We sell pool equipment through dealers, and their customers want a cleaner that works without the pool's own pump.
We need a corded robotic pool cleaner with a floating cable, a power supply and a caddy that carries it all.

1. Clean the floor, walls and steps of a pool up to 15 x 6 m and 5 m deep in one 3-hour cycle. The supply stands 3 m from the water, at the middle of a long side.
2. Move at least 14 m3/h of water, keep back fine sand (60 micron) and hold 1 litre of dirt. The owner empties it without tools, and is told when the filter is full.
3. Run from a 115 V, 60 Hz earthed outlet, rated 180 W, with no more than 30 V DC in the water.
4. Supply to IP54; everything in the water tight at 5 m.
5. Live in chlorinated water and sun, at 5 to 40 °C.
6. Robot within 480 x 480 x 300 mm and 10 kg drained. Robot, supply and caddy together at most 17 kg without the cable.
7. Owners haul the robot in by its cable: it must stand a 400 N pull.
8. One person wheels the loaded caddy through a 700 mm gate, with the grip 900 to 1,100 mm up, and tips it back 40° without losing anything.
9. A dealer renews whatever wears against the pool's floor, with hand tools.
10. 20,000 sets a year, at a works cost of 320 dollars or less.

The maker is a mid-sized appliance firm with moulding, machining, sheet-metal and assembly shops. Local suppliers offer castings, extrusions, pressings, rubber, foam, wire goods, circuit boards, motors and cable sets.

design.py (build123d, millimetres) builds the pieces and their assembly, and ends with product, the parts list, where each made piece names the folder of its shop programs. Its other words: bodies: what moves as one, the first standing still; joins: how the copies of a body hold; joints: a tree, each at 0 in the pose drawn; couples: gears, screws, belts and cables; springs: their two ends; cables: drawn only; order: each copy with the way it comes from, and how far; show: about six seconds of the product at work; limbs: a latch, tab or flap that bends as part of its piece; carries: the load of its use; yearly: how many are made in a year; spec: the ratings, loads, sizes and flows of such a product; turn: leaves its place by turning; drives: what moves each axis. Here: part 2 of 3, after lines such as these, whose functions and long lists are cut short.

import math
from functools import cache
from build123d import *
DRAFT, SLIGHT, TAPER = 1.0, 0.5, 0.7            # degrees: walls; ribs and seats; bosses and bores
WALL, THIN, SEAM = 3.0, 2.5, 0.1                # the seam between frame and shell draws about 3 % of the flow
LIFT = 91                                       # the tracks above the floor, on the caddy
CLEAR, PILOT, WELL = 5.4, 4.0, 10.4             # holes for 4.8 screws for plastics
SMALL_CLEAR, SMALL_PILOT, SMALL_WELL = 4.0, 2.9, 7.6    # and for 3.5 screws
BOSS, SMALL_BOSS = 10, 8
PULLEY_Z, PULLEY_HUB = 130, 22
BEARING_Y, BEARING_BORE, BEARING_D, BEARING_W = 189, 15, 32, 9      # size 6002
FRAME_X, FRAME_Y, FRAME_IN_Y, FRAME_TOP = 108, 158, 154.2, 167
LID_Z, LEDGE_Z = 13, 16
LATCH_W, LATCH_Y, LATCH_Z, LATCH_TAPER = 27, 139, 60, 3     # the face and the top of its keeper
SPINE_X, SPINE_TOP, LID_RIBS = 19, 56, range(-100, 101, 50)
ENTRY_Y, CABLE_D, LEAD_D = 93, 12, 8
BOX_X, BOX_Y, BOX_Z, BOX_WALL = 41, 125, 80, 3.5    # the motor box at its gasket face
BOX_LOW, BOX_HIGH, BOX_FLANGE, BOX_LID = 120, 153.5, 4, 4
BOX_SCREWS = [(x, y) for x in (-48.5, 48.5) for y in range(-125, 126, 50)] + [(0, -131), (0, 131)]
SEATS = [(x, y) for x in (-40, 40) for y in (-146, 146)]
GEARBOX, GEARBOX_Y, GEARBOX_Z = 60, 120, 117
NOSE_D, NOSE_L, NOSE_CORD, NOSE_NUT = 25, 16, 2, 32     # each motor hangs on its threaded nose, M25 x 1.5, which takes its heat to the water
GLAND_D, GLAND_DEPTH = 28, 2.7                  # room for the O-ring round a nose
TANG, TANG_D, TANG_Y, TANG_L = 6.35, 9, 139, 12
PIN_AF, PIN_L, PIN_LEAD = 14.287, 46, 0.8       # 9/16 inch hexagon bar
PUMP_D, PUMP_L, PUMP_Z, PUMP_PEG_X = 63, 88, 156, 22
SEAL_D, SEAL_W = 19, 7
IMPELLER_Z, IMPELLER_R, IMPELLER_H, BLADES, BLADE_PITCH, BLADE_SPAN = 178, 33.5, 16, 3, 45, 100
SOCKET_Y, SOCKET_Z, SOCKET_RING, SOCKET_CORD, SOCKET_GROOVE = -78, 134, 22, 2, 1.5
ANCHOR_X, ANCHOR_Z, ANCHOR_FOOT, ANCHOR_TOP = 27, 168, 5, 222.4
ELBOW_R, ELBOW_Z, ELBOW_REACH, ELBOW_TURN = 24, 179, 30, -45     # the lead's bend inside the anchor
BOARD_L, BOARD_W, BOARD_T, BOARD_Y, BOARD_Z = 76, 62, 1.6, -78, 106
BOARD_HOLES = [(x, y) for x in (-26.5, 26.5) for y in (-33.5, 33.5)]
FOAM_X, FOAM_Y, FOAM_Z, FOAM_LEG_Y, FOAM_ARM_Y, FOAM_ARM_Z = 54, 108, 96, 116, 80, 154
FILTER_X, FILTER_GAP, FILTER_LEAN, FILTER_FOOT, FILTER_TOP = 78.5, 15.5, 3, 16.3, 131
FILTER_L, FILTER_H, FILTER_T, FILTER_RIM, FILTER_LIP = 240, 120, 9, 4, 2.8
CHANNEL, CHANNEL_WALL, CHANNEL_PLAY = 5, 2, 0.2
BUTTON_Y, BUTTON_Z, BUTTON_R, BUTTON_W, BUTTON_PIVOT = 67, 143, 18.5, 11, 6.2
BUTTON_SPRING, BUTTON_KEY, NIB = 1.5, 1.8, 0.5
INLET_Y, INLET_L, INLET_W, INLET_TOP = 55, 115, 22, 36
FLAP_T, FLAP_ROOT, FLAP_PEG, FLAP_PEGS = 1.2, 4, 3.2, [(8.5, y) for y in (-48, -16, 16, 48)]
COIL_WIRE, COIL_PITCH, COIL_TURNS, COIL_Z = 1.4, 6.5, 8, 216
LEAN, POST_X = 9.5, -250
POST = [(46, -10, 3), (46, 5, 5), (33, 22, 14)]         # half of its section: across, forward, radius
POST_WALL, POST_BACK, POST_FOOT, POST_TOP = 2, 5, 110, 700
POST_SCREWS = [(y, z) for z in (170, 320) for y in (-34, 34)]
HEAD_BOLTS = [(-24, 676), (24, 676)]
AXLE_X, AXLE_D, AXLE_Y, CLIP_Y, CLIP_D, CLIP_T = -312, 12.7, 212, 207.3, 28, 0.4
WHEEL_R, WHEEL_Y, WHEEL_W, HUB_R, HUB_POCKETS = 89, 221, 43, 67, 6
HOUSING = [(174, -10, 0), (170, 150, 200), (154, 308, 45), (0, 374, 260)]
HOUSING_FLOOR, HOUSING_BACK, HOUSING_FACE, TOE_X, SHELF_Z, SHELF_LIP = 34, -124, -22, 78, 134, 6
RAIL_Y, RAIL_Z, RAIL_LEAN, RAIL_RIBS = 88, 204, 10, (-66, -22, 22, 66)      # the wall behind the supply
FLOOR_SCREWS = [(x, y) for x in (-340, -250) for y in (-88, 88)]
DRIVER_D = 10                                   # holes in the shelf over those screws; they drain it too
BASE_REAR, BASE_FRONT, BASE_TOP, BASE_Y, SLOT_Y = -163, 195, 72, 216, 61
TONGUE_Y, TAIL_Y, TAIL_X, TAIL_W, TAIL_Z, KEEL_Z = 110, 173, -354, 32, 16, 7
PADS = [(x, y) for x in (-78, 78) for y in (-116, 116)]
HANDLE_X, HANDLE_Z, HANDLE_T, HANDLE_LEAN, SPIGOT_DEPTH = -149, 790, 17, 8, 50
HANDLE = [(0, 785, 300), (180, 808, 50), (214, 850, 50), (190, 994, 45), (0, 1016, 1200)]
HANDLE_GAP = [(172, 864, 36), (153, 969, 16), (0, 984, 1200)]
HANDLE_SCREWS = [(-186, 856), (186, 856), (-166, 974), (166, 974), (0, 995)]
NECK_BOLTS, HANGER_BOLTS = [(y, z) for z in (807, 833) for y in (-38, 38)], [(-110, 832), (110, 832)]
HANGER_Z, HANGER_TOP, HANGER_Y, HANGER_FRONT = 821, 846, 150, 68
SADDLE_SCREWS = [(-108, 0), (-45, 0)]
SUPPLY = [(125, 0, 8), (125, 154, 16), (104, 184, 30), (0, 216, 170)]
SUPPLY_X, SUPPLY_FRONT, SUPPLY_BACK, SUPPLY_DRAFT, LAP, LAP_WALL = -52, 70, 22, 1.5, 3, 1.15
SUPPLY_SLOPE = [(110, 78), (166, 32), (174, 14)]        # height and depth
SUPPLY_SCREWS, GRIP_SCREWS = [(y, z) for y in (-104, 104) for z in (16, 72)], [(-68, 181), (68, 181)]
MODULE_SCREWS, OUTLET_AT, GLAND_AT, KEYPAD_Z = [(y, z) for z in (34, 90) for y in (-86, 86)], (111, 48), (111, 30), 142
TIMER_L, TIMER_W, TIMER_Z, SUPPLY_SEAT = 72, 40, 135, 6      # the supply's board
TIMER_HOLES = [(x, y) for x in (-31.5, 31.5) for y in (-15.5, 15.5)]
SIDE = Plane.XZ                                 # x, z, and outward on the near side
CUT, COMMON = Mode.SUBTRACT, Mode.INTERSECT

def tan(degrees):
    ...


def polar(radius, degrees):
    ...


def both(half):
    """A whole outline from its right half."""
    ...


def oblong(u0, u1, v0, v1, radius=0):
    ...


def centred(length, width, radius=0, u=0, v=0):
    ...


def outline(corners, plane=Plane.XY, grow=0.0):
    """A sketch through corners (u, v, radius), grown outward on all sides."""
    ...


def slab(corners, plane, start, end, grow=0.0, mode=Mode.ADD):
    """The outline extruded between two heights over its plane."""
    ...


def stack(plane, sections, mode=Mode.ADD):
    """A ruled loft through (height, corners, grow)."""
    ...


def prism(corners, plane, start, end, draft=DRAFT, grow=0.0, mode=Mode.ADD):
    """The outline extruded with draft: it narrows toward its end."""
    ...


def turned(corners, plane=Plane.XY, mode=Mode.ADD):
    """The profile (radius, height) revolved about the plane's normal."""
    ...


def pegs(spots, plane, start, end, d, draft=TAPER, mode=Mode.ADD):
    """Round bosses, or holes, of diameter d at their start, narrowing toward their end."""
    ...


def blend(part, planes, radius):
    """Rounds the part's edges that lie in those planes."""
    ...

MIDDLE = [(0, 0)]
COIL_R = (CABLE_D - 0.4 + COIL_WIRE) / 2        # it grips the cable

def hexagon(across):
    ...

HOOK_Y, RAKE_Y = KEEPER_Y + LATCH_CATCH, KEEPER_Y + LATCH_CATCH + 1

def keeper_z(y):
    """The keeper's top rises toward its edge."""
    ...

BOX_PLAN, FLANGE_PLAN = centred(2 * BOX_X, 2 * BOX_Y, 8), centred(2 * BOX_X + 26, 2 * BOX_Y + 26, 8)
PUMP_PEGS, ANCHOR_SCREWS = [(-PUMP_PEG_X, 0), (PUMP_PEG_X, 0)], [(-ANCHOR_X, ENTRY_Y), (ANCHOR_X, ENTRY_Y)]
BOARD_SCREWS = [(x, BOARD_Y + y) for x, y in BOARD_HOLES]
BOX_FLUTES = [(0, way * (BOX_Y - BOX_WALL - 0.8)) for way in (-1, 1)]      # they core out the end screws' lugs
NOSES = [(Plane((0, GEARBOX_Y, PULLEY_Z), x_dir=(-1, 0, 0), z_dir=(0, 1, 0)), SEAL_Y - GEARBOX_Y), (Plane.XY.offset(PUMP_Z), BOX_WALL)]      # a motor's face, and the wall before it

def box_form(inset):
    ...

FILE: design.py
def make_motor_box():
    top, socket = BOX_Z + BOX_FLANGE, [(0, SOCKET_Y)]
    with BuildPart() as rib:
        slab([(BOX_X - 2, top), (BOX_X + 12, top), (BOX_X + 12, top + 2), (BOX_X - 2, top + 28)], SIDE, -1.3, 1.3)
        prism(centred(200, 2.4), Plane.XY, top, top + 29, SLIGHT, mode=COMMON)
    with BuildPart() as room:
        add(box_form(BOX_WALL))
        slab(oblong(-16, 16, GEARBOX_Y, BOX_Y), Plane.XY, PULLEY_Z - 18, BOX_HIGH, mode=CUT)    # upright seat for the gearbox
        pegs(PUMP_PEGS, Plane.XY, PUMP_Z, PUMP_Z - 4, 4, mode=CUT)                              # they take the pump motor's torque
        pegs(BOARD_SCREWS, Plane.XY, BOARD_Z, BOX_LOW, 6, -SLIGHT, CUT)
    with BuildPart() as box:
        add(box_form(0))
        prism(FLANGE_PLAN, Plane.XY, BOX_Z, top)
        for x, y in SEATS:
            prism(centred(14, 30, 6, x, y - math.copysign(8, y)), Plane.XY, BOX_Z, top)
        pegs(BOX_SCREWS[:-2], Plane.XY, top, FOAM_Z, SMALL_BOSS)
        for _, y in BOX_SCREWS[-2:]:
            prism([(u, math.copysign(v, y), r) for u, v, r in both([(3.6, BOX_Y - 2, 0), (3.5, abs(y) + 3.5, 3.3)])], Plane.XY, top, FOAM_Z)
        with Locations(*(Location((0, y, 0), (0, 0, turn)) for y in range(-100, 101, 50) for turn in (0, 180))):
            add(rib.part)
        for nose, seat in NOSES:
            pegs(MIDDLE, nose, seat - 1, seat + GLAND_DEPTH, GLAND_D + 7)
        pegs(ANCHOR_SCREWS, Plane.XY, BOX_HIGH, ANCHOR_Z, BOSS + 0.6)
        add(room.part, mode=CUT)
        for nose, seat in NOSES:                # a hole for the nose, and a gland for its O-ring that the nut shuts
            turned([(0, -1), (NOSE_D / 2 + 0.15, -1), (NOSE_D / 2 + 0.15, seat), (GLAND_D / 2, seat), (GLAND_D / 2, seat + GLAND_DEPTH - 0.5),
                    (GLAND_D / 2 + 0.3, seat + GLAND_DEPTH), (0, seat + GLAND_DEPTH)], nose, CUT)
        pegs(socket, Plane.XY, SOCKET_Z, SOCKET_Z - BOX_WALL, 20.4, 0, CUT)
        turned(oblong(SOCKET_RING / 2 - 0.1, SOCKET_RING / 2 + 2.7, SOCKET_Z - SOCKET_GROOVE, SOCKET_Z), Plane((0, SOCKET_Y, 0)), CUT)
        pegs(BOX_SCREWS, Plane.XY, BOX_Z, BOX_Z + 13, SMALL_PILOT, mode=CUT)
        pegs(BOX_FLUTES, Plane.XY, BOX_Z, FOAM_Z - 2, 5, mode=CUT)
        pegs(BOARD_SCREWS, Plane.XY, BOARD_Z, BOARD_Z + 10, 2.4, mode=CUT)
        pegs(ANCHOR_SCREWS, Plane.XY, ANCHOR_Z, BOX_HIGH, PILOT, mode=CUT)
        pegs(SEATS, Plane.XY, BOX_Z, top, CLEAR, 0, CUT)
    return box.part


GASKET, GASKET_D, GASKET_DEPTH = centred(2 * BOX_X + 1, 2 * BOX_Y + 1, 10), 3, 2.3


def make_motor_box_lid():
    low, dish = BOX_Z - BOX_LID, PUMP_Z - PUMP_L - 3
    with BuildPart() as groove:
        slab(GASKET, Plane.XY, BOX_Z - GASKET_DEPTH, BOX_Z, 2)
        slab(GASKET, Plane.XY, BOX_Z - GASKET_DEPTH, BOX_Z, -2, CUT)
    with BuildPart() as ribs:
        prism(centred(2 * BOX_X + 3, 2 * BOX_Y + 3, 11), Plane.XY, low, low - 6)
        prism(centred(2 * BOX_X + 3, 2 * BOX_Y + 3, 11), Plane.XY, low - 6, low, DRAFT, -2.4, CUT)
        for y in (-100, -75, -50, 50, 75, 100):
            prism(centred(2 * BOX_X + 1, 2.4, 0, 0, y), Plane.XY, low, low - 5.5)
    with BuildPart() as lid:
        prism(FLANGE_PLAN, Plane.XY, BOX_Z, low)
        add(ribs.part)
        pegs(MIDDLE, Plane.XY, low, dish - WALL, PUMP_D + 12, 2)
        pegs(MIDDLE, Plane.XY, BOX_Z, dish, PUMP_D + 6, 2, CUT)
        add(groove.part, mode=CUT)
        pegs(BOX_SCREWS, Plane.XY, low, BOX_Z, SMALL_CLEAR, 0, CUT)
    return lid.part


def make_box_gasket():
    path = outline(GASKET).outer_wire()
    with BuildPart() as ring:
        with BuildSketch(Plane(path @ 0, z_dir=path % 0)):
            Circle(GASKET_D / 2)
        sweep(path=path)
    return ring.part


GEARBOX_DROP = GEARBOX_Z - PULLEY_Z


def motor_nose(seals):
    """The threaded nose of a motor's end shield, bored for that many lip seals."""
    floor = NOSE_L - seals * (SEAL_W + 0.5)
    turned([(0, 0), (NOSE_D / 2, 0), (NOSE_D / 2, NOSE_L - 1), (NOSE_D / 2 - 1, NOSE_L), (SEAL_D / 2 + 0.5, NOSE_L), (SEAL_D / 2, NOSE_L - 0.5), (SEAL_D / 2, floor), (0, floor)])


def make_gearmotor():
    with BuildPart() as motor:
        slab(centred(GEARBOX, GEARBOX, 4, 0, GEARBOX_DROP), Plane.XY, -8, 0)
        pegs([(0, GEARBOX_DROP)], Plane.XY, 0, -32, GEARBOX - 2, 0)
        pegs([(0, GEARBOX_DROP)], Plane.XY, -32, -84, 54, 0)
        motor_nose(1)
        pegs(MIDDLE, Plane.XY, -20, NOSE_L, 10.06, 0, CUT)
    return motor.part


def make_gearmotor_shaft():
    """Its tang passes through the seal without touching, and a cone opens the lips."""
    tang, end = TANG_Y - GEARBOX_Y, TANG_Y + TANG_L - GEARBOX_Y - 0.4
    with BuildPart() as shaft:
        turned([(0, -20), (5, -20), (5, tang - 2), (TANG_D / 2, tang), (TANG_D / 2, end - 0.8), (TANG_D / 2 - 0.8, end), (0, end)])
        for way in (-1, 1):
            flat = TANG / 2 - 0.05
            slab([(way * y, z) for y, z in ((flat, tang), (6, tang), (6, end), (flat - 0.6, end), (flat, end - 1))], Plane.YZ, -6, 6, mode=CUT)
    return shaft.part


def make_drive_pin():
    with BuildPart() as pin:
        slab(hexagon(PIN_AF), Plane.XY, 0, PIN_L)
        slab(both([(TANG / 2 + PIN_LEAD, 0), (TANG / 2, PIN_LEAD), (TANG / 2, TANG_L)]), Plane.YZ, -10, 10, mode=CUT)
    return pin.part


def make_pump_motor():
    with BuildPart() as motor:
        turned([(0, 3 - PUMP_L), (PUMP_D / 2, 3 - PUMP_L, 2), (PUMP_D / 2, 0, 1.5), (0, 0)])
        motor_nose(2)
        pegs(MIDDLE, Plane.XY, 10 - PUMP_L, NOSE_L, 8.06, 0, CUT)
        with BuildSketch(Plane.XY.offset(3 - PUMP_L)):      # brush holders
            with PolarLocations(21, 2, 45):
                Rectangle(18, 10)
        extrude(amount=-3)
        pegs(PUMP_PEGS, Plane.XY, 0, -5, 4.3, 0, CUT)
    return motor.part


SPIGOT, SPIGOT_FLAT, SPIGOT_L = 6, 2.4, IMPELLER_H - THIN


def make_pump_shaft():
    """A cone of 18 degrees opens the seals' lips; the impeller seats on its end."""
    step = IMPELLER_Z - PUMP_Z
    with BuildPart() as shaft:
        turned([(0, 10 - PUMP_L), (4, 10 - PUMP_L), (4, step - 3), (SPIGOT / 2, step), (SPIGOT / 2, step + SPIGOT_L - 0.4), (SPIGOT / 2 - 0.4, step + SPIGOT_L), (1.5, step + SPIGOT_L), (1.5, step + 4), (0, step + 4)])
        slab(oblong(SPIGOT_FLAT, 5, -5, 5), Plane.XY, step - 0.5, step + SPIGOT_L, mode=CUT)
    return shaft.part


def blade(low, high, root=5.5, tip=IMPELLER_R, mode=Mode.ADD):
    """A screw surface; turning counter-clockwise it lifts the water."""
    sections = []
    for k in range(7):
        turn = -BLADE_SPAN * k / 6
        rise = 1.6 - turn * BLADE_PITCH / 360
        sections.append(outline(oblong(root, tip, rise + low, rise + high), Plane((0, 0, 0), x_dir=(*polar(1, turn), 0), z_dir=(*polar(1, turn - 90), 0))))
    return loft(sections, mode=mode)


def make_impeller():
    with BuildPart() as vane:
        blade(-20, 0, 5, 9)                     # under a blade the hub has its draft the other way
        turned([(0, 0), (6.9, 0), (7.2, IMPELLER_H), (0, IMPELLER_H)], mode=COMMON)
        blade(-1.1, 1.1)
    with BuildPart() as bore:
        pegs(MIDDLE, Plane.XY, 0, SPIGOT_L, SPIGOT + 0.32)
        prism(oblong(SPIGOT_FLAT + 0.14, 5, -5, 5), Plane.XY, 0, SPIGOT_L, -0.6, mode=CUT)
    with BuildPart() as impeller:
        turned([(0, 0), (6.7, 0), (6.4, IMPELLER_H, 0.6), (0, IMPELLER_H)])
        with PolarLocations(0, BLADES):
            add(vane.part)
        add(bore.part, mode=CUT)
        pegs(MIDDLE, Plane.XY, SPIGOT_L, IMPELLER_H, 3.4, 0, CUT)
    return impeller.part


def ring(bore, outside, width):
    with BuildPart() as part:
        with BuildSketch():
            Circle(outside / 2)
            Circle(bore / 2, mode=CUT)
        extrude(amount=width)
    return part.part


def lip_seal(shaft):
    with BuildPart() as seal:
        turned([(shaft / 2 + 0.8, 0), (shaft / 2 - 0.3, 1.5), (shaft / 2 + 0.8, 3.5), (shaft / 2 - 0.3, 5.5), (shaft / 2 + 0.8, SEAL_W), (SEAL_D / 2 + 0.1, SEAL_W), (SEAL_D / 2 + 0.1, 0.6), (SEAL_D / 2 - 0.4, 0)])
    return seal.part


def make_drive_seal():
    return lip_seal(10)


def make_pump_seal():
    return lip_seal(8)


def make_nose_ring():
    with BuildPart() as seal:
        Torus((NOSE_D + NOSE_CORD) / 2, NOSE_CORD / 2)
    return seal.part


def make_nose_nut():
    return nut(NOSE_D, NOSE_NUT, 5)


def make_bearing_inner_ring():
    return ring(BEARING_BORE, 20.4, BEARING_W)


def make_bearing_outer_ring():
    return ring(20.5, BEARING_D, BEARING_W)


def make_control_board():
    with BuildPart() as board:
        slab(centred(BOARD_W, BOARD_L, 2), Plane.XY, 0, BOARD_T)
        pegs(BOARD_HOLES, Plane.XY, 0, BOARD_T, 3.2, 0, CUT)
    return board.part


def make_cable_socket():
    with BuildPart() as socket:
        turned([(0, -17), (9.2, -17), (10, -16), (10, 0), (15, 0), (15, 3), (12, 3), (12, 15), (8, 15), (8, -10), (0, -10)])
    return socket.part


def make_socket_ring():
    with BuildPart() as seal:
        Torus((SOCKET_RING + SOCKET_CORD) / 2, SOCKET_CORD / 2)
    return seal.part


def make_cable_plug():
    with BuildPart() as plug:
        turned([(0, -12.5), (7.5, -12.5), (7.95, -12), (7.95, 12), (12, 12), (12, 1), (15, 1), (15, 17, 1.5), (7, 17), (6, 24), (0, 24)])
    return plug.part


ELBOW = Plane((0, ENTRY_Y, 0), x_dir=(*polar(1, ELBOW_TURN), 0), z_dir=(*polar(1, ELBOW_TURN - 90), 0))      # outward from the entry, up, across


def make_cable_anchor():
    """Moulded on the lead round its bend and its strength member; it takes the cable's pull to the motor box, and plugs the shell's slot."""
    bend = ELBOW_Z + ELBOW_R
    with BuildPart() as anchor:
        slab(centred(2 * ANCHOR_X + 14, 18, 6, 0, ENTRY_Y), Plane.XY, ANCHOR_Z, ANCHOR_Z + ANCHOR_FOOT)
        slab(oblong(-9.7, 9.7, ENTRY_Y - 13, ENTRY_Y + 9.7, 7.8), Plane.XY, ANCHOR_Z, ANCHOR_TOP)
        slab([(0, ANCHOR_Z), (ELBOW_REACH, ANCHOR_Z), (ELBOW_REACH, ELBOW_Z + 8), (8, bend), (0, bend)], ELBOW, -7, 7)
        with BuildLine(ELBOW) as way:
            Line((ELBOW_REACH, ELBOW_Z), (ELBOW_R, ELBOW_Z))
            CenterArc((ELBOW_R, bend), ELBOW_R, -90, -90)
        with BuildSketch(Plane(way.line @ 0, z_dir=way.line % 0)):
            Circle(LEAD_D / 2)
        sweep(mode=CUT)
        pegs([(0, ENTRY_Y)], Plane.XY, bend, ANCHOR_TOP, CABLE_D, 0, CUT)
        pegs([(0, ENTRY_Y)], Plane.XY, COIL_Z - COIL_WIRE / 2, ANCHOR_TOP, 2 * COIL_R + COIL_WIRE - 0.06, 0, CUT)
        pegs(ANCHOR_SCREWS, Plane.XY, ANCHOR_Z, ANCHOR_Z + ANCHOR_FOOT, CLEAR, 0, CUT)
    return anchor.part


# ---------------------------------------------------------------- filter

INLETS = [(FILTER_X, INLET_Y), (-FILTER_X, -INLET_Y)]
END_Y, HOOK_TOP = FILTER_L / 2 + CHANNEL_PLAY, LATCH_Z + 9
LATCH = [(LATCH_Y - 3.1, LID_Z), (LATCH_Y - 0.4, LID_Z), (LATCH_Y + 0.05, LATCH_Z), (LATCH_Y - 0.3, HOOK_TOP), (LATCH_Y - 2, HOOK_TOP)]
HOOK = [*((y, keeper_z(y) + 0.3) for y in (LATCH_Y - 1, HOOK_Y)), (HOOK_Y - 0.05, LATCH_Z + 1.8), (LATCH_Y - 0.3, HOOK_TOP), (LATCH_Y - 1, HOOK_TOP)]
STAKE_D, STAKE_H = 5.4, 1


def filter_gap(z, out=0.0):
    """From a housing's middle to that far outside a panel's inner face."""
    return FILTER_GAP + out - (z - FILTER_FOOT) * tan(FILTER_LEAN)


def latch_width(mode):
    prism(centred(LATCH_W, 400), Plane.XY, LID_Z, HOOK_TOP, LATCH_TAPER, mode=mode)


def make_bottom_lid(staked=True):
    with BuildPart() as latch:                  # it shuts the keeper's niche; a finger in the niche presses it inward
        slab(LATCH, Plane.YZ, -LATCH_W, LATCH_W)
        latch_width(COMMON)
        slab(HOOK, Plane.YZ, 4.5 - LATCH_W / 2, LATCH_W / 2 - 4.5)
    with BuildPart() as notch:
        slab(oblong(LATCH_Y - 1, 170, LID_Z, LEDGE_Z), Plane.YZ, -LATCH_W, LATCH_W)
        latch_width(COMMON)
    with BuildPart() as curbs:                  # they keep the panels' feet, and set the filter ends
        for way in (-1, 1):
            foot = filter_gap(FILTER_FOOT, FILTER_T + 0.1)
            prism(oblong(way * foot, way * (foot + 2.2), CHANNEL + 0.1 - END_Y, END_Y - CHANNEL - 0.1), Plane.XY, LEDGE_Z, LEDGE_Z + 6)
            prism(centred(2 * filter_gap(LEDGE_Z + 4, -CHANNEL_PLAY - CHANNEL_WALL - 0.1), 2, 0, 0, way * (END_Y - 1.1)), Plane.XY, LEDGE_Z, LEDGE_Z + 4)
    with BuildPart() as spine:                  # two deep ribs run from latch to latch
        slab(both([(FRAME_IN_Y - 4, LEDGE_Z), (FRAME_IN_Y - 4.5, LEDGE_Z + 8), (100, SPINE_TOP)]), Plane.YZ, -2, 2)
        prism(centred(2.2, 400), Plane.XY, LEDGE_Z, SPINE_TOP, SLIGHT, mode=COMMON)
    with BuildPart() as rib:                    # low between them, so that the water runs off
        reach = FILTER_X - filter_gap(FILTER_FOOT, FILTER_T + 1.2)
        slab(both([(reach, LEDGE_Z), (reach, LEDGE_Z + 5.5), (SPINE_X, SPINE_TOP - 16), (SPINE_X - 0.4, SPINE_TOP - 16), (SPINE_X - 8, LEDGE_Z + 10)]), SIDE, -2, 2)
        prism(centred(400, 1.9), Plane.XY, LEDGE_Z, SPINE_TOP, SLIGHT, mode=COMMON)
    with BuildPart() as lid:
        prism(centred(2 * FRAME_X - 0.8, 2 * FRAME_IN_Y - 0.8, 2), Plane.XY, LID_Z, LEDGE_Z)
        with PolarLocations(0, 2):
            add(notch.part, mode=CUT)
            add(latch.part)
        with Locations((-FILTER_X, 0), (FILTER_X, 0)):
            add(curbs.part)
        with Locations((-SPINE_X, 0), (SPINE_X, 0)):
            add(spine.part)
        with Locations(*((0, y) for y in LID_RIBS)):
            add(rib.part)
        for way in (-1, 1):                     # a rib across each end, behind the filter ends
            prism(centred(2 * FRAME_X - 6, 2.2, 0, 0, way * (END_Y + THIN + 1.2)), Plane.XY, LEDGE_Z, LEDGE_Z + 10, SLIGHT)
        for x, y in INLETS:
            way = math.copysign(1, x)
            prism(centred(INLET_W + 4, INLET_L + 4, 3, x, y), Plane.XY, LEDGE_Z, INLET_TOP)
            prism(centred(INLET_W, INLET_L, 1.5, x, y), Plane.XY, LID_Z, INLET_TOP - 2, mode=CUT)
            slab(oblong(x - way * (INLET_W / 2 - 1), x + way * FLAP_ROOT, y - INLET_L / 2 + 1, y + INLET_L / 2 - 1, 1), Plane.XY, INLET_TOP - 2, INLET_TOP, mode=CUT)
            studs, neck = [(x + way * u, y + v) for u, v in FLAP_PEGS], INLET_TOP + FLAP_T      # staked over the flap
            pegs(studs, Plane.XY, INLET_TOP, neck, FLAP_PEG, 0)
            pegs(studs, Plane.XY, neck, neck + STAKE_H * (1 if staked else (STAKE_D / FLAP_PEG) ** 2), STAKE_D if staked else FLAP_PEG, 0)
    return lid.part


FLAP = centred(INLET_W + 3, INLET_L + 3, 2.5)


def make_inlet_flap():
    """Staked on the inlet; the stream lifts it, and it springs shut on the dirt."""
    with BuildPart() as flap:
        slab(FLAP, Plane.XY, 0, FLAP_T)
        pegs(FLAP_PEGS, Plane.XY, 0, FLAP_T, FLAP_PEG + 0.2, 0, CUT)
    return flap.part


def between_panels(out, low, high):
    return both([(filter_gap(low, out), low), (filter_gap(high, out), high)])


def make_filter_end():
    """The end wall of a housing, x across and y up. The panels slide down its two channels, and the stream presses them on the outer flanges."""
    top, outside = FILTER_TOP + THIN, FILTER_T + CHANNEL_PLAY
    with BuildPart() as end:
        prism(between_panels(outside + CHANNEL_WALL, LEDGE_Z, FILTER_TOP), Plane.XY, -THIN, CHANNEL, SLIGHT)
        prism(between_panels(outside, 0, 200), Plane.XY, 0, CHANNEL, -SLIGHT, mode=CUT)
        prism(between_panels(-CHANNEL_PLAY, LEDGE_Z, FILTER_TOP), Plane.XY, -THIN, CHANNEL, SLIGHT)
        prism(between_panels(-CHANNEL_PLAY - CHANNEL_WALL, 0, FILTER_TOP - THIN), Plane.XY, 0, CHANNEL, -SLIGHT, mode=CUT)
        prism(oblong(-4, 4, FILTER_TOP - 1, top), Plane.XY, -THIN, 0, SLIGHT)     # tenon for the filter top
    return end.part


BUTTONS, PIVOT_TOP = [(0, -BUTTON_Y), (0, BUTTON_Y)], BUTTON_Z + WALL + BUTTON_SPRING


def make_filter_top():
    neck = filter_gap(FILTER_TOP + THIN, -CHANNEL_PLAY)
    with BuildPart() as key:                    # it stops the button at each end of its quarter turn
        slab(oblong(2, 4.3, -BUTTON_KEY / 2, BUTTON_KEY / 2), Plane.XY, BUTTON_Z, BUTTON_Z + BUTTON_KEY)
    with BuildPart() as top:
        slab(centred(2 * neck, 2 * (END_Y + THIN)), Plane.XY, FILTER_TOP, FILTER_TOP + THIN)
        for way in (-1, 1):
            prism(oblong(way * neck, way * (neck - 2), CHANNEL + 0.2 - END_Y, END_Y - CHANNEL - 0.2), Plane.XY, FILTER_TOP, FILTER_TOP - 10)
            slab(oblong(-4.1, 4.1, way * (END_Y - 0.1), way * (END_Y + 4)), Plane.XY, FILTER_TOP, FILTER_TOP + THIN, mode=CUT)
        pegs(BUTTONS, Plane.XY, FILTER_TOP + 1, BUTTON_Z, SMALL_BOSS + 1.4)
        pegs(BUTTONS, Plane.XY, BUTTON_Z, PIVOT_TOP, BUTTON_PIVOT)      # the button turns on it, and the screw seats on it
        with Locations(*BUTTONS), PolarLocations(0, 2, 45):
            add(key.part)
        pegs(BUTTONS, Plane.XY, FILTER_TOP + 1, FILTER_TOP - 2, SMALL_BOSS - 1)
        pegs(BUTTONS, Plane.XY, PIVOT_TOP, PIVOT_TOP - 14, SMALL_PILOT, mode=CUT)
    return top.part


def make_filter_button():
    """Under its spring it clicks on the nibs of both panels, holds them down and hooks their lugs; after a quarter turn they slide out past it."""
    with BuildPart() as sector:                 # room for a key of the pivot
        for turn in (-45, 45):
            slab(oblong(0, 4.6, -BUTTON_KEY / 2, BUTTON_KEY / 2), Plane.XY.rotated((0, 0, turn)), 0, BUTTON_KEY + 0.2)
        slab([(0, 0), *(polar(4.7, turn) for turn in range(-45, 46, 15))], Plane.XY, 0, BUTTON_KEY + 0.2)
    with BuildPart() as button:
        prism(centred(2 * BUTTON_R + 5.6, BUTTON_W, 1.5), Plane.XY, WALL, -5)
        slab(both([(BUTTON_R, 0), (BUTTON_R + 0.1, -5)]), SIDE, -BUTTON_W, BUTTON_W, mode=CUT)
        for way in (-1, 1):
            slab(both([(NIB * 2, 0), (0, NIB + 0.05)]), Plane.YZ, way * 8, way * BUTTON_R, mode=CUT)
        with PolarLocations(0, 2):
            add(sector.part, mode=CUT)
        pegs(MIDDLE, Plane.XY, 0, WALL, BUTTON_PIVOT + 0.3, mode=CUT)
    return button.part


def on_panel(height, out):
    """How far up a panel that height lies, that far outside its inner face."""
    return (height - FILTER_FOOT) / math.cos(math.radians(FILTER_LEAN)) - out * tan(FILTER_LEAN)


FILTER_PLAN, MEDIA_EDGE, PLEATS = oblong(-FILTER_L / 2, FILTER_L / 2, 0, FILTER_H, 1.5), 2.4, 60
LUG_POCKETS = [centred(2.4, 4.4, 0, x, FILTER_H + 2.4) for _, x in BUTTONS]


def pleats(depth):
    """The media's zigzag, that far under its outer face."""
    return [((FILTER_L / 2 - MEDIA_EDGE) * (2 * k / PLEATS - 1), FILTER_T - 2 - depth - 4.8 * (k % 2)) for k in range(PLEATS + 1)]


def beside_media(z, mode=Mode.ADD):
    """All between the media's middle and that height."""
    middle = pleats(0.5)
    slab([*middle, (middle[-1][0], z), (middle[0][0], z)], SIDE, -MEDIA_EDGE, MEDIA_EDGE - FILTER_H, mode=mode)


def make_filter_media():
    with BuildPart() as media:
        slab([*pleats(0), *reversed(pleats(1))], SIDE, -MEDIA_EDGE, MEDIA_EDGE - FILTER_H)
    return media.part

def make_filter_frame():
    """Moulded round the media, whose edges lie in its rim; the lip of its top rail laps the filter top."""
    x, y = FILTER_L / 2 - FILTER_RIM / 2, FILTER_H / 2 - FILTER_RIM / 2
    border = [(u * x, FILTER_H / 2 + v * y, 3.2) for u, v in ((1, 0), (1, 1), (0, 1), (-1, 1), (-1, 0), (-1, -1), (0, -1), (1, -1))]
    with BuildPart() as windows:                # between the crossed ribs
        for first, second in zip(border, border[1:] + border[:1]):
            prism([(0, FILTER_H / 2, 3.2), first, second], Plane.XY, FILTER_T, 1, DRAFT, 0.2 - FILTER_RIM / 2)
        beside_media(FILTER_T, COMMON)
    with BuildPart() as pocket:
        prism(FILTER_PLAN, Plane.XY, 0, FILTER_T, SLIGHT, 0.4 - FILTER_RIM)
        beside_media(0, COMMON)
    with BuildPart() as frame:
        prism(FILTER_PLAN, Plane.XY, 0, FILTER_T, SLIGHT)
        stack(Plane.XY, [(z, oblong(1.5 - FILTER_L / 2, FILTER_L / 2 - 1.5, on_panel(FILTER_TOP + THIN, z), FILTER_H + z * tan(DRAFT)), 0) for z in (0, -FILTER_LIP)])
        for _, lug in BUTTONS:                  # a ramp lifts the button on to the nib
            stack(Plane.XY, [(z, [(lug + u, v) for u, v in both([(half, FILTER_H - 1), (half, top - 0.6), (1.7, top), (NIB * 1.8, top), (0, top + NIB)])], 0)
                             for z, half in ((0, 3.1), (FILTER_T, 3)) for top in [on_panel(BUTTON_Z, z)]])
        for hollow in LUG_POCKETS:
            prism(hollow, Plane.XY, 0, FILTER_T - 2, mode=CUT)
        add([windows.part, pocket.part, make_filter_media()], mode=CUT)
    return frame.part


# ---------------------------------------------------------------- bought: cable, supply, fasteners

SWIVEL_L, SWIVEL_D = 116, 35


def make_swivel_body():
    with BuildPart() as body:
        turned([(0, 0), (7, 0), (9.5, 2), (10, 8), (SWIVEL_D / 2 + 2.5, 12, 5), (SWIVEL_D / 2 + 2.5, 28), (SWIVEL_D / 2, 28), (SWIVEL_D / 2, SWIVEL_L - 18, 2), (8.05, SWIVEL_L - 18), (8.05, SWIVEL_L - 43.9),
                (11.1, SWIVEL_L - 43.9), (11.1, SWIVEL_L - 50.1), (0, SWIVEL_L - 50.1)])
        pegs([polar(SWIVEL_D / 2 + 4.5, turn) for turn in range(0, 360, 45)], Plane.XY, 8, 24, 8, 0, CUT)      # flutes of its screw cap
    return body.part


def make_swivel_rotor():
    with BuildPart() as rotor:
        turned([(0, SWIVEL_L - 50), (11, SWIVEL_L - 50), (11, SWIVEL_L - 44), (8, SWIVEL_L - 44), (8, SWIVEL_L - 17.8), (14, SWIVEL_L - 17.8), (14, SWIVEL_L - 8, 2), (9, SWIVEL_L - 6), (7, SWIVEL_L), (0, SWIVEL_L)])
        pegs([polar(16, turn) for turn in range(0, 360, 60)], Plane.XY, SWIVEL_L - 15, SWIVEL_L, 7, 0, CUT)
    return rotor.part


def make_supply_plug():
    with BuildPart() as plug:
        turned([(0, 0), (7, 0), (10, 28), (10, 44), (15, 44), (15, 64), (12, 64), (12, 50), (7.95, 50), (7.95, 61), (7.5, 61.5), (0, 61.5)])
        pegs([polar(15.5, turn) for turn in range(0, 360, 30)], Plane.XY, 44, 58, 3.4, 0, CUT)
    return plug.part


def make_supply_module():
    with BuildPart() as module:
        slab(oblong(-78, 78, 12, 108, 2), Plane.XY, -34, SUPPLY_SEAT)
        for _, height in MODULE_SCREWS[::2]:
            slab(centred(184, 16, 3, 0, height), Plane.XY, 3.5, SUPPLY_SEAT)
        pegs(MODULE_SCREWS, Plane.XY, 3.5, SUPPLY_SEAT, SMALL_CLEAR, 0, CUT)
    return module.part


def make_supply_board():
    with BuildPart() as board:
        slab(centred(TIMER_L, TIMER_W, 2), Plane.XY, 0, BOARD_T)
        pegs(TIMER_HOLES, Plane.XY, 0, BOARD_T, 3.2, 0, CUT)
    return board.part


def make_supply_socket():
    with BuildPart() as socket:
        slab(centred(32, 32, 4), Plane.XY, 0, 3)
        pegs([polar(18, turn) for turn in range(45, 360, 90)], Plane.XY, 3, 4.4, 5, 30)     # the heads of its flange's screws
        turned([(0, -16), (10, -16), (10, 0), (12, 0), (12, 18), (8, 18), (8, 6), (0, 6)])
    return socket.part


def make_socket_cap():
    with BuildPart() as cap:
        turned([(12, 0), (15, 0), (15, 20, 2), (3, 20), (3, 25), (0, 26), (0, 14), (12, 14)])
        with BuildSketch():
            with PolarLocations(15.5, 16):
                Circle(1.4)
        extrude(amount=20, mode=CUT)
    return cap.part


def make_keypad():
    with BuildPart() as keypad:
        slab(centred(120, 34, 8), Plane.XY, 0, 0.8)
        pegs([(-40, 0)], Plane.XY, 0.8, 1.6, 16, 45)
    return keypad.part


def make_mains_gland():
    with BuildPart() as gland:
        turned([(3.5, -8), (6, -8), (6, 5.5), (8.35, 5.5), (8.35, 16), (6, 22), (3.5, 22)])
        slab(hexagon(15), Plane.XY, 0, 3.5)
        pegs(MIDDLE, Plane.XY, 0, 3.5, 7, 0, CUT)
    return gland.part


def make_mains_plug():
    with BuildPart() as plug:                   # NEMA 5-15
        slab([(0, -6), (12, -7), (20, -13), (42, -13), (42, 13), (20, 13), (12, 7), (0, 6)], Plane.XY, 0, 22)
        for y in (-6.35, 6.35):
            slab(centred(16, 1.5, 0, 50, y), Plane.XY, 12.5, 18.8)
        pegs([(0, 3.8)], Plane.YZ, 42, 63, 4.8, 0)
    return plug.part


def pan_screw(d, length, head, high, point):
    with BuildPart() as screw:
        turned([(0, -length), (d / 2 - point * 0.5, -length), (d / 2, point - length), (d / 2, 0), (head / 2, 0), (head / 2, high * 0.55), (head / 3, high), (0, high)])
        with BuildSketch(Plane.XY.offset(high)):
            Rectangle(d * 0.9, d * 0.2)
            Rectangle(d * 0.2, d * 0.9)
        extrude(amount=-high * 0.55, mode=CUT)
    return screw.part


def make_screw():
    return pan_screw(4.8, 16, 9.1, 3.98, 3.84)


def make_small_screw():
    return pan_screw(3.5, 13, 6.6, 2.9, 2.8)


def make_board_screw():
    return pan_screw(2.9, 9.5, 5.5, 2.41, 2.32)


def make_impeller_screw():
    return pan_screw(3, 10, 5.6, 2.4, 0.36)


def make_post_screw():
    return pan_screw(5, 10, 9.5, 3.7, 0.6)


def make_handle_bolt():
    return pan_screw(5, 40, 9.5, 3.7, 0.6)


def make_head_bolt():
    with BuildPart() as bolt:
        turned([(0, -40), (1.9, -40), (2.5, -39.4), (2.5, 0), (4.75, 0), (4.75, 0.4), (3.8, 1.7), (1.9, 2.75), (0, 2.75)])
        slab(hexagon(3), Plane.XY, 0.6, 2.75, mode=CUT)
    return bolt.part


def nut(d, across, high):
    with BuildPart() as part:
        slab(hexagon(across), Plane.XY, 0, high)
        pegs(MIDDLE, Plane.XY, 0, high, d, 0, CUT)
    return part.part


def make_lock_nut():
    with BuildPart() as part:
        add(nut(5, 8, 4.7))
        turned([(2.5, 4.7), (3.75, 4.7), (3.2, 6.2), (2.5, 6.2)])
    return part.part


def make_wave_washer():
    return ring(6.4, 9, BUTTON_SPRING)


def make_button_washer():
    return ring(4.3, 9, 0.8)


def make_large_washer():
    return ring(5.3, 15, 1.2)


def make_spring_washer():
    return ring(5.3, 10, 0.5)


def make_gland_nut():
    return nut(12, 18, 5)


def make_socket_nut():
    return nut(20, 24, 5)


def make_axle_clip():
    bite = AXLE_D / 2 - 0.04
    with BuildPart() as clip:
        turned([(CLIP_D / 2, 0), (CLIP_D / 2, CLIP_T), (9.2, CLIP_T), (bite, 2.2 + CLIP_T), (bite, 2.1), (9, 0)])
    return clip.part


# ---------------------------------------------------------------- caddy

ALONG_POST = Location((POST_X, 0, 0), (0, LEAN, 0))
FLOOR = Plane(ALONG_POST.inverse())             # the floor, seen from the leaning post
AXLE = FLOOR.from_local_coords((AXLE_X, 0, WHEEL_R))
DECK = Plane((0, 0, 0), x_dir=(1, 0, tan(2)), z_dir=(-tan(2), 0, 1))    # the base rises toward its feet


def base_form(inset):
    def plan(front, rear, side):
        arm = [(rear, BASE_Y - 11 - side, 12), (front - 17, BASE_Y - side, 8), (front, BASE_Y - 13 - side, 6),
               (front, SLOT_Y + 16 + side, 6), (front - 17, SLOT_Y + side, 8), (-95 - side, SLOT_Y + side, 30)]
        return [*arm, *((x, -y, r) for x, y, r in reversed(arm))]
    rows = [(Plane.XY.offset(-inset), BASE_FRONT, BASE_REAR - 6, 0), (DECK.offset(BASE_TOP - 20), BASE_FRONT - 17, BASE_REAR + 3, 2),
            (DECK.offset(BASE_TOP - 7 - inset / 2), BASE_FRONT - 27, BASE_REAR + 6, 7), (DECK.offset(BASE_TOP - inset), BASE_FRONT - 50, BASE_REAR + 14, 20)]
    with BuildPart() as form:
        for stretch in (rows[:2], rows[1:]):    # a straight skirt, and a round shoulder
            loft([outline(plan(*row[1:]), row[0], -inset) for row in stretch])
        for way in (-1, 1):                     # sunk treads
            prism(oblong(-50, 54, way * 90, way * 178, 8), DECK, BASE_TOP + 1, BASE_TOP - 4 - inset, 25, inset, CUT)
        for x, y in PADS:
            prism(centred(48, 40, 6, x, y), Plane.XY, LIFT + LID_Z - inset, 58, -14, -inset)
    return form.part


def base_tongue(inset, mode=Mode.ADD):
    """It reaches under the housing and carries the robot while the caddy is tilted; its tail bears under the housing's flanks"""
    plan = both([(TAIL_Y, TAIL_X, 10), (TAIL_Y, TAIL_X + TAIL_W, 10), (TONGUE_Y, TAIL_X + TAIL_W, 6), (TONGUE_Y, BASE_REAR + 16, 10)])
    prism([(x, y, r) for y, x, r in plan], Plane.XY, HOUSING_FLOOR - inset, KEEL_Z - 1 - inset, -2, -inset, mode)


SKIRT = [(-210, -30), (-200, 32), (138, 43, 14), (153, 0), (153, -30)]
KEEL = [(-400, -30), (-400, TAIL_Z), (TAIL_X + TAIL_W + 4, TAIL_Z), (-290, KEEL_Z), (-145, KEEL_Z), (-104, 34), (-70, 34), (-66, -30)]


def under_base(mode=Mode.ADD):
    """All that lies under the base's rim."""
    slab(KEEL, SIDE, -260, 260, mode=mode)
    with BuildPart() as skirt:
        slab(SKIRT, SIDE, -260, 260)
        prism(oblong(-420, -103, -TONGUE_Y - 4, TONGUE_Y + 4), Plane.XY, 60, 0, 10, 10, CUT)
    add(skirt.part, mode=mode)


def make_caddy_base():
    with BuildPart() as room:
        add(base_form(WALL))
        slab([(BASE_FRONT - 11, -10), (BASE_FRONT - 12, 45), (220, 45), (220, -10)], SIDE, -230, 230, mode=CUT)
        for x in (-122, -2, 122):               # ribs
            prism(centred(1.8, 460, 0, x), Plane.XY, 30, 110, -SLIGHT, mode=CUT)
        for y in (-184, 184):
            prism(centred(460, 1.8, 0, 0, y), Plane.XY, 0, 110, -SLIGHT, 0, CUT)
        base_tongue(WALL)
        pegs(FLOOR_SCREWS, Plane.XY, TAIL_Z, 40, BOSS, -TAPER, CUT)
        prism(centred(2, 2 * TONGUE_Y, 0, TAIL_X + TAIL_W - 1), Plane.XY, KEEL_Z, 40, -SLIGHT, 0, CUT)
        for y, start, end in ((12, -400, -90), (37, -400, -90), (62, -400, -84), (FLOOR_SCREWS[1][1], -400, -2), (TONGUE_Y - 0.7, BASE_REAR - 6, -2)):
            for way in (-1, 1):
                prism(oblong(start, end, way * y - 1, way * y + 1), Plane.XY, KEEL_Z - 1, 110, -SLIGHT, 0, CUT)
    with BuildPart() as pocket:
        prism(oblong(BASE_FRONT - 8, BASE_FRONT + 5, -9, 9), Plane.XY, WALL, 45, -DRAFT)
    with BuildPart() as base:
        add(base_form(0))
        base_tongue(0)
        add(room.part, mode=CUT)
        under_base(CUT)
        with Locations(*((0, way * (SLOT_Y + 27.5 + 20.5 * k)) for way in (-1, 1) for k in range(6))):     # ribbed toes
            add(pocket.part, mode=CUT)
        pegs([(x, way * y) for way in (-1, 1) for x in (-18, 0, 18) for y in range(104, 160, 17)], DECK, BASE_TOP - 5, BASE_TOP - 2.5, 9, 35)
        pegs(FLOOR_SCREWS, Plane.XY, HOUSING_FLOOR, 17.5, PILOT, mode=CUT)
    return base.part


def housing_form(inset):
    def toe(x, top, half):
        return x - inset * (x == TOE_X), oblong(-half, half, -10, top, 14), -inset
    with BuildPart() as form:
        stack(Plane.YZ, [(HOUSING_BACK - 8 - inset, both(HOUSING), (HOUSING_FACE - HOUSING_BACK + 8 + inset) * tan(DRAFT) - inset), (HOUSING_FACE, both(HOUSING), -inset),
                         (-4 - inset / 2, both(HOUSING), -7 - inset), (6 - inset, both(HOUSING), -22 - inset)])
        blend(form, [Plane.YZ.offset(x) for x in (HOUSING_FACE, -4 - inset / 2, 6 - inset)], 20 - inset)
        stack(Plane.YZ, [toe(HOUSING_FACE, 150, 169), toe(0, 104, 168.5), toe(22, 88, 168), toe(48, 81, 167.5), toe(TOE_X, 79, 167)])
        prism(oblong(-47 - inset, 47 + inset, POST_FOOT - inset, 420), Plane.YZ, POST[0][1] - inset, 40, -2, mode=CUT)      # channel for the post
        slab(centred(900, 600), FLOOR, -100, HOUSING_FLOOR + inset, mode=CUT)
    return form.part


def housing_flank(x, z):
    """Half the housing's width, low down."""
    (wide, low, _), (narrow, high, _) = HOUSING[:2]
    return wide + (narrow - wide) * (z - low) / (high - low) + (HOUSING_FACE - x) * tan(DRAFT)


HOUSING_RIM = [(-40, 430), (-40, 322), (-66, 283), (-94, 170), (HOUSING_BACK, 150), (HOUSING_BACK, -40), (-200, -40), (-200, 430)]


def make_caddy_housing(drilled=True):
    with BuildPart() as grooves:                # the ribbed band over each flank and shoulder
        with BuildSketch(Plane.YZ.offset(-58)):
            with Locations((0, 236)), GridLocations(0, 7, 1, 22):
                Rectangle(400, 3)
            with Locations((-93, 355), (93, 355)), GridLocations(6.5, 0, 13, 1):
                Rectangle(3, 84)
        extrude(amount=40)
        prism(both(HOUSING), Plane.YZ, -60, -16, DRAFT, -0.2, CUT)
    with BuildPart() as room:
        add(housing_form(WALL))
        slab([(HOUSING_BACK - 20, SHELF_Z - 1.4), (20, SHELF_Z), (20, SHELF_Z - 4.6), (HOUSING_BACK - 20, SHELF_Z - 3.1)], SIDE, -200, 200, mode=CUT)
        for _, y in FLOOR_SCREWS[:2]:           # ribs that carry the floor beside its screws; the supply leans on the tall ones
            for beside, top in ((y - math.copysign(8, y), 420), (y + math.copysign(8, y), SHELF_Z - 2.4)):
                prism(oblong(beside - 1, beside + 1, -20, top), Plane.YZ, SUPPLY_X + SUPPLY_BACK, TOE_X, -SLIGHT, mode=CUT)
    with BuildPart() as housing:
        add(housing_form(0))
        add(room.part, mode=CUT)
        slab(HOUSING_RIM, SIDE, -220, 220, mode=CUT)
        add(grooves.part, mode=CUT)
        pegs(POST_SCREWS, Plane.YZ, -20, 0, 5.5, 0, CUT)
        pegs([(AXLE.X, AXLE.Z)], SIDE, -200, 200, AXLE_D + 0.2, 0, CUT)
        if drilled:
            pegs(FLOOR_SCREWS, FLOOR, HOUSING_FLOOR - 1, HOUSING_FLOOR + 5, CLEAR, 0, CUT)
            pegs(FLOOR_SCREWS, FLOOR, SHELF_Z - 10, SHELF_Z + 30, DRIVER_D, 0, CUT)
    return housing.part


def rail_x(z):
    """The face of the wall behind the supply."""
    return HOUSING_BACK - (z - SHELF_Z) * tan(RAIL_LEAN)


def make_housing_back():
    """It closes the pocket and hangs on the axle. Its wall stands up to the supply's centre of mass, and leans back so that the supply tips out from under the hood"""
    def cheek(way, x, inner, half):
        low, high = AXLE.Z - half, AXLE.Z + half
        return x, [(way * inner, low), *((way * (housing_flank(x, z) - WALL - 0.2), z) for z in (low, high)), (way * inner, high)], 0
    rear = rail_x(RAIL_Z) - WALL
    with BuildPart() as rail:
        slab([(rail_x(z) - back, z) for z, back in ((SHELF_Z, 0), (RAIL_Z + 1, 0), (RAIL_Z + 1, WALL), (SHELF_Z, WALL))], SIDE, -RAIL_Y - 1, RAIL_Y + 1)
        prism(both([(RAIL_Y, SHELF_Z - 2), (RAIL_Y - 10, RAIL_Z, 10)]), Plane.YZ, HOUSING_BACK, rear - 1, mode=COMMON)
    with BuildPart() as rib:                    # behind the wall, and inside under the shelf
        slab([(HOUSING_BACK - 1, SHELF_Z - 34), (rear, SHELF_Z), (rear, RAIL_Z - 8), (rail_x(RAIL_Z - 8) - 1, RAIL_Z - 8), (HOUSING_BACK - 1, SHELF_Z)], SIDE, -2, 2)
        prism(centred(2.2, 600), Plane.YZ, HOUSING_BACK, rear, SLIGHT, mode=COMMON)
        prism(oblong(-1.1, 1.1, 28, SHELF_Z - 10), Plane.YZ, HOUSING_BACK, HOUSING_BACK + 14, SLIGHT)
    with BuildPart() as back:
        prism(both([(175, 14, 8), (172, SHELF_Z + SHELF_LIP, 8)]), Plane.YZ, HOUSING_BACK, HOUSING_BACK - WALL)
        for way in (-1, 1):
            stack(Plane.YZ, [cheek(way, HOUSING_BACK, 166.2, 18), cheek(way, AXLE.X + 15, 166.8, 15)])
        with BuildSketch(Plane.YZ.offset(HOUSING_BACK - WALL)):
            with Locations((0, 76)), GridLocations(0, 12, 1, 9):
                Rectangle(300, 2)
        extrude(amount=-1.5)
        add(rail.part)
        with Locations(*((0, y) for y in RAIL_RIBS)):
            add(rib.part)
        prism(centred(320, 2.2, 0, 0, SHELF_Z - 10), Plane.YZ, HOUSING_BACK, HOUSING_BACK + 20, SLIGHT)
        pegs([(AXLE.X, AXLE.Z)], SIDE, -200, 200, AXLE_D + 0.2, 0, CUT)
    return back.part


def make_axle():
    with BuildPart() as axle:
        half = [(AXLE_D / 2, AXLE_Y - 1), (AXLE_D / 2 - 1, AXLE_Y), (0, AXLE_Y)]
        turned([*half, *((r, -z) for r, z in reversed(half))])
    return axle.part


HUB_POCKET = [(*polar(29, -18), 2), (*polar(61, -24.5), 4), (*polar(62, 0), 50), (*polar(61, 24.5), 4), (*polar(29, 18), 2)]
HUB_FACE, HUB_NOSE, HUB_BEAD, HUB_CAP_R = WHEEL_Y - 1, housing_flank(AXLE.X, AXLE.Z) + 0.6, HUB_R + 1.2, 19


def make_wheel_hub():
    inboard, bore = WHEEL_Y - WHEEL_W, AXLE_D / 2 + 0.15
    with BuildPart() as wall:
        prism(HUB_POCKET, Plane.XY, HUB_FACE - 1, HUB_FACE - 22, 6, 2)
    with BuildPart() as pocket:
        prism(HUB_POCKET, Plane.XY, HUB_FACE, HUB_FACE - 19.5, 6)
    with BuildPart() as hub:
        turned([(bore + 0.35, HUB_NOSE), (bore + 3, HUB_NOSE), (bore + 3.4, CLIP_Y - 3.3), (HUB_CAP_R + 2.4, CLIP_Y - 3.3), (HUB_CAP_R + 2.6, HUB_FACE - THIN), (HUB_R - 2.8, HUB_FACE - THIN),
                (HUB_R - 2.3, inboard), (HUB_R - 0.3, inboard), (HUB_R + 0.2, HUB_FACE - 1.5), (HUB_BEAD, HUB_FACE - 1.5), (HUB_BEAD, HUB_FACE - 0.5), (HUB_BEAD - 0.5, HUB_FACE),      # a bead keeps the tyre,
                (HUB_CAP_R + 0.4, HUB_FACE), (HUB_CAP_R, HUB_FACE - 0.5), (HUB_CAP_R, HUB_FACE - 2.4), (HUB_CAP_R + 0.6, HUB_FACE - 3.2), (HUB_CAP_R + 0.45, CLIP_Y - 0.3), (bore, CLIP_Y - 0.3)])     # and one the cap
        with PolarLocations(0, HUB_POCKETS):
            add(wall.part)
            add(pocket.part, mode=CUT)
    return hub.part


def make_hub_cap():
    with BuildPart() as cap:
        turned([(4.5, HUB_FACE), (4.5, HUB_FACE + 2), (16, HUB_FACE + 2), (16.5, HUB_FACE + 1.4), (HUB_CAP_R + 4, HUB_FACE + 1.4, 1), (HUB_CAP_R + 4.3, HUB_FACE), (HUB_CAP_R - 0.1, HUB_FACE),
                (HUB_CAP_R - 0.1, HUB_FACE - 2.4), (HUB_CAP_R + 0.5, HUB_FACE - 3.2), (HUB_CAP_R + 0.48, HUB_FACE - 4), (HUB_CAP_R - 0.5, HUB_FACE - 8), (HUB_CAP_R - 1.5, HUB_FACE - 8), (HUB_CAP_R - 1.7, HUB_FACE - 0.4), (6, HUB_FACE - 0.4)])
    return cap.part


def make_tyre():
    inboard, shoulder = WHEEL_Y - WHEEL_W, WHEEL_Y - 7
    with BuildPart() as rib:
        prism(oblong(HUB_R + 2, WHEEL_R - 2, -1.7, 1.7), Plane.XY, shoulder - 0.5, inboard + 2, SLIGHT)
    with BuildPart() as tyre:
        turned([(HUB_R - 1.2, inboard), (HUB_R + 2.8, inboard), (HUB_R + 3.4, shoulder - 1), (WHEEL_R - 5, shoulder - 3), (WHEEL_R - 4.2, inboard), (WHEEL_R, inboard),
                (WHEEL_R - 0.5, shoulder, 2.5), (HUB_R - 1.6, WHEEL_Y - 2.5)])
        with PolarLocations(0, 12):
            add(rib.part)
    return tyre.part


def post_section():
    return [(x, y, r) for y, x, r in both(POST)]


def post_bore():
    """Inside the post; its back is thicker, for the screws."""
    return [(x + (POST_BACK - POST_WALL) * (x < 0), y, r) for x, y, r in post_section()]


def make_post():
    with BuildPart() as post:
        slab(post_section(), Plane.XY, POST_FOOT, POST_TOP)
        slab(post_bore(), Plane.XY, POST_FOOT, POST_TOP, -POST_WALL, CUT)
        pegs(POST_SCREWS, Plane.YZ, -20, 0, 5, 0, CUT)      # M5
        pegs(HEAD_BOLTS, Plane.YZ, -20, 30, 5.5, 0, CUT)
    return post.part


NECK_BACK = (HANDLE_X + HANDLE_T - POST_X) / math.cos(math.radians(LEAN))     # the handle's face, at the height 0 of the post


def neck_form(inset):
    def section(z, back, front, half):
        return z, [(x, y, r) for y, x, r in both([(half, back, 3), (half, front - 17, 5), (half - 13, front, 14)])], -inset
    with BuildPart() as form:
        stack(Plane.XY, [section(POST_TOP + inset * 0.8, -10, 22, 46), section(755, -11, 22.8, 47.5),
                         section(790, NECK_BACK - 790 * tan(LEAN), 23.4, 51), section(870 + inset, NECK_BACK - (870 + inset) * tan(LEAN), 24.4, 52)])
        prism(post_bore(), Plane.XY, POST_TOP + 4 * bool(inset), POST_TOP - SPIGOT_DEPTH + inset, SLIGHT, -POST_WALL - 0.15 - inset)
    return form.part


def make_post_head(drilled=True):
    with BuildPart() as room:
        add(neck_form(WALL))
        for y, _ in HEAD_BOLTS:                 # the bolts clamp through these ribs
            for beside in (y - 4.5, y + 4.5):
                prism(centred(60, 1.8, 0, 6, beside), Plane.XY, POST_TOP - 12, POST_TOP - SPIGOT_DEPTH, -SLIGHT, mode=CUT)
    with BuildPart() as head:
        add(neck_form(0))
        add(room.part, mode=CUT)
        slab(centred(900, 600), FLOOR, HANGER_TOP - WALL, 1000, mode=CUT)
        if drilled:
            pegs(HEAD_BOLTS, Plane.YZ, -20, 30, 5.5, 0, CUT)
            pegs(NECK_BOLTS, Plane(FLOOR.location * Plane.YZ.location), HANDLE_X, HANDLE_X + 30, 5.5, 0, CUT)
    return head.part


# The handle's halves: x across, y up, z outward; way is 1 for the front half and -1 for the back. Their seam leans back.

HANDLE_BOLTS = NECK_BOLTS + HANGER_BOLTS
GRIP_PIPS = [(x, 990.5 + 2.5 * row - x * x / 2400) for row in range(3) for x in range(-120 + 3 * (row % 2), 121, 6)]


def handle_fall(height):
    return (height - HANDLE_Z) * tan(HANDLE_LEAN)


def handle_seam(way, z):
    rise, fall = polar(1, way * HANDLE_LEAN)
    return Plane((0, HANDLE_Z * (1 - rise), z + HANDLE_Z * fall), x_dir=(1, 0, 0), z_dir=(0, fall, rise))


def handle_form(way, inset):
    rows = [(-inset, 0), (9 - inset / 2, -0.22), (HANDLE_T - inset, -8)]
    with BuildPart() as form:
        loft([outline(both(HANDLE), handle_seam(way, z), grow - inset) for z, grow in rows], ruled=True)
        loft([outline(both(HANDLE_GAP), handle_seam(way, z), inset - grow) for z, grow in rows], ruled=True, mode=CUT)
        blend(form, [handle_seam(way, z) for z, _ in rows[1:]], 6 - inset)
        if way > 0:                             # upright seat for the post's head and the hanger
            prism(both([(56, 798, 5), (62, 811, 4), (135, 811, 5), (135, 848, 5)]), Plane.XY, 0, HANDLE_T - inset, 3, -inset)
    return form.part


def make_handle_front():
    with BuildPart() as room:
        add(handle_form(1, THIN))
        for y, z in HANDLE_SCREWS + HANDLE_BOLTS:
            pegs([(y, z)], Plane.XY, 25 - handle_fall(z), -5 - handle_fall(z), BOSS + 0.6, mode=CUT)
    with BuildPart() as half:
        add(handle_form(1, 0))
        add(room.part, mode=CUT)
        for y, z in HANDLE_SCREWS:
            pegs([(y, z)], Plane.XY, -1 - handle_fall(z), HANDLE_T - THIN - handle_fall(z), PILOT, mode=CUT)
        pegs(HANDLE_BOLTS, Plane.XY, -8, HANDLE_T, 6.2, mode=CUT)
        pegs(GRIP_PIPS, handle_seam(1, HANDLE_T), -0.3, 0.5, 3, 45)       # the grip's texture
    return half.part


def make_handle_back():
    with BuildPart() as room:
        add(handle_form(-1, THIN))
        for y, z in HANDLE_SCREWS + HANDLE_BOLTS:
            pegs([(y, z)], Plane.XY, 20 + handle_fall(z), handle_fall(z) - 5, WELL + 4.6, mode=CUT)
    with BuildPart() as half:
        add(handle_form(-1, 0))
        add(room.part, mode=CUT)
        for y, z in HANDLE_SCREWS + HANDLE_BOLTS:
            pegs([(y, z)], Plane.XY, 20 + handle_fall(z), WALL + handle_fall(z), WELL + 0.2, mode=CUT)
            pegs([(y, z)], Plane.XY, handle_fall(z) - 1, WALL + handle_fall(z), 5.5, 0, CUT)
    return half.part


HANGER_BACK = HANDLE_X + HANDLE_T


def hanger_form(inset):
    def plan(front, half, back):
        return [(back, half, 5), (back, -half, 5), (front - 42, -half, 40), (front, 42 - half, 40), (front, half - 42, 40), (front - 42, half, 40)]
    with BuildPart() as form:
        stack(Plane.XY, [(HANGER_Z - inset, plan(HANGER_FRONT, HANGER_Y, HANGER_BACK), -inset), (HANGER_TOP + 1, plan(HANGER_FRONT - 6, HANGER_Y - 2, HANGER_BACK), -inset),
                         (HANGER_TOP + 21 - inset, plan(HANGER_FRONT - 19, HANGER_Y - 4, HANGER_BACK), -inset)])
        slab([(-200, HANGER_TOP), (14, HANGER_TOP), (32, HANGER_TOP + 24), (-200, HANGER_TOP + 24)], SIDE, -200, 200, inset, CUT)   # the bed behind the lip
    return form.part


def hanger_below(mode=Mode.ADD):
    """All that lies under the hanger's rim: a finger notch in front, the post's head behind."""
    slab(oblong(-200, 120, -200, 200), Plane.XY, 780, HANGER_Z, mode=mode)
    slab(both([(86, HANGER_Z - 1), (78, HANGER_Z + 8, 3)]), Plane.YZ, 50, 120, mode=mode)
    slab(both([(55, HANGER_Z - 1), (53.5, HANGER_TOP - WALL)]), Plane.YZ, -200, HANGER_BACK + 6, mode=mode)


def make_cable_hanger():
    with BuildPart() as room:
        add(hanger_form(WALL))
        slab([(-200, 800), (HANGER_BACK + WALL - 0.3, 800), (HANGER_BACK + WALL + 0.3, 850), (-200, 850)], SIDE, -200, 200, mode=CUT)
        for y in (-92, -57, 57, 92):            # ribs
            prism(centred(500, 1.8, 0, 0, y), Plane.XY, HANGER_Z + 2, 880, -SLIGHT, mode=CUT)
    with BuildPart() as hanger:
        add(hanger_form(0))
        add(room.part, mode=CUT)
        hanger_below(CUT)
        with BuildSketch(Plane.XY.offset(HANGER_TOP)):      # drain slots
            with Locations((-52, -118), (-52, 118)), GridLocations(20, 0, 6, 1):
                SlotOverall(34, 7, rotation=90)
        extrude(amount=-WALL, mode=CUT)
        pegs(SADDLE_SCREWS, Plane.XY, HANGER_TOP - WALL, HANGER_TOP, CLEAR, 0, CUT)
        pegs(HANGER_BOLTS, Plane.YZ, HANDLE_X, HANDLE_X + 25, 5.5, 0, CUT)
    return hanger.part


def saddle_form(inset, mode=Mode.ADD):
    stack(Plane.XY, [(-inset, oblong(-130, -14, -58, 58, 6), -inset), (19 - inset / 2, oblong(-129, -18, -50, 50, 6), -inset), (26 - inset, oblong(-127, -24, -30, 30, 6), -inset)], mode)


def make_cable_saddle():
    with BuildPart() as saddle:
        saddle_form(0)
        saddle_form(THIN, CUT)
        pegs(SADDLE_SCREWS, Plane.XY, 25, 0, BOSS)
        pegs(SADDLE_SCREWS, Plane.XY, 0, 23, PILOT, mode=CUT)
    return saddle.part


# ---------------------------------------------------------------- power supply: x across, y up, z outward from the seam

SUPPLY_GRIP = both([(48, 176, 5), (43, 192, 8)])


def supply_form(depth, inset):
    with BuildPart() as form:
        stack(Plane.XY, [(-inset, both(SUPPLY), -inset), (depth - inset, both(SUPPLY), -inset - depth * tan(SUPPLY_DRAFT))])
        if depth == SUPPLY_FRONT:
            slab([*SUPPLY_SLOPE, (250, SUPPLY_SLOPE[-1][1]), (250, SUPPLY_SLOPE[0][1])], Plane.YZ, -140, 140, inset, CUT)
        prism(SUPPLY_GRIP, Plane.XY, -inset, 40, -3, inset, CUT)
    return form.part


def supply_lap(inset, end, draft):
    """The halves overlap all round the case and the grip, against dust and splashes (IP54)"""
    with BuildPart() as lap:
        prism(both(SUPPLY), Plane.XY, 0, end, draft, -inset)
        prism(SUPPLY_GRIP, Plane.XY, 0, end, -draft, inset, CUT)
    return lap.part


def make_supply_front():
    with BuildPart() as room:
        add(supply_form(SUPPLY_FRONT, THIN))
        add(supply_lap(LAP_WALL, LAP + 0.2, 2))
        pegs(SUPPLY_SCREWS, Plane.XY, SUPPLY_FRONT - 24, SUPPLY_FRONT, SMALL_BOSS - 0.6, -SLIGHT, CUT)
        pegs(GRIP_SCREWS, Plane.XY, 0, 20, SMALL_BOSS - 0.6, -SLIGHT, CUT)
    with BuildPart() as half:
        add(supply_form(SUPPLY_FRONT, 0))
        add(room.part, mode=CUT)
        pegs(SUPPLY_SCREWS, Plane.XY, SUPPLY_FRONT - 24, SUPPLY_FRONT - THIN, SMALL_PILOT, mode=CUT)
        pegs(GRIP_SCREWS, Plane.XY, 0, 11.5, SMALL_PILOT, mode=CUT)
        pegs([OUTLET_AT], Plane.YZ, 110, 130, 20.4, 0, CUT)
        pegs([GLAND_AT], Plane.YZ, -110, -130, 12.4, 0, CUT)
        slab(centred(14, 5, 0, 0, KEYPAD_Z), Plane.XY, 30, 70, mode=CUT)     # slot for the keypad's tail
    return half.part
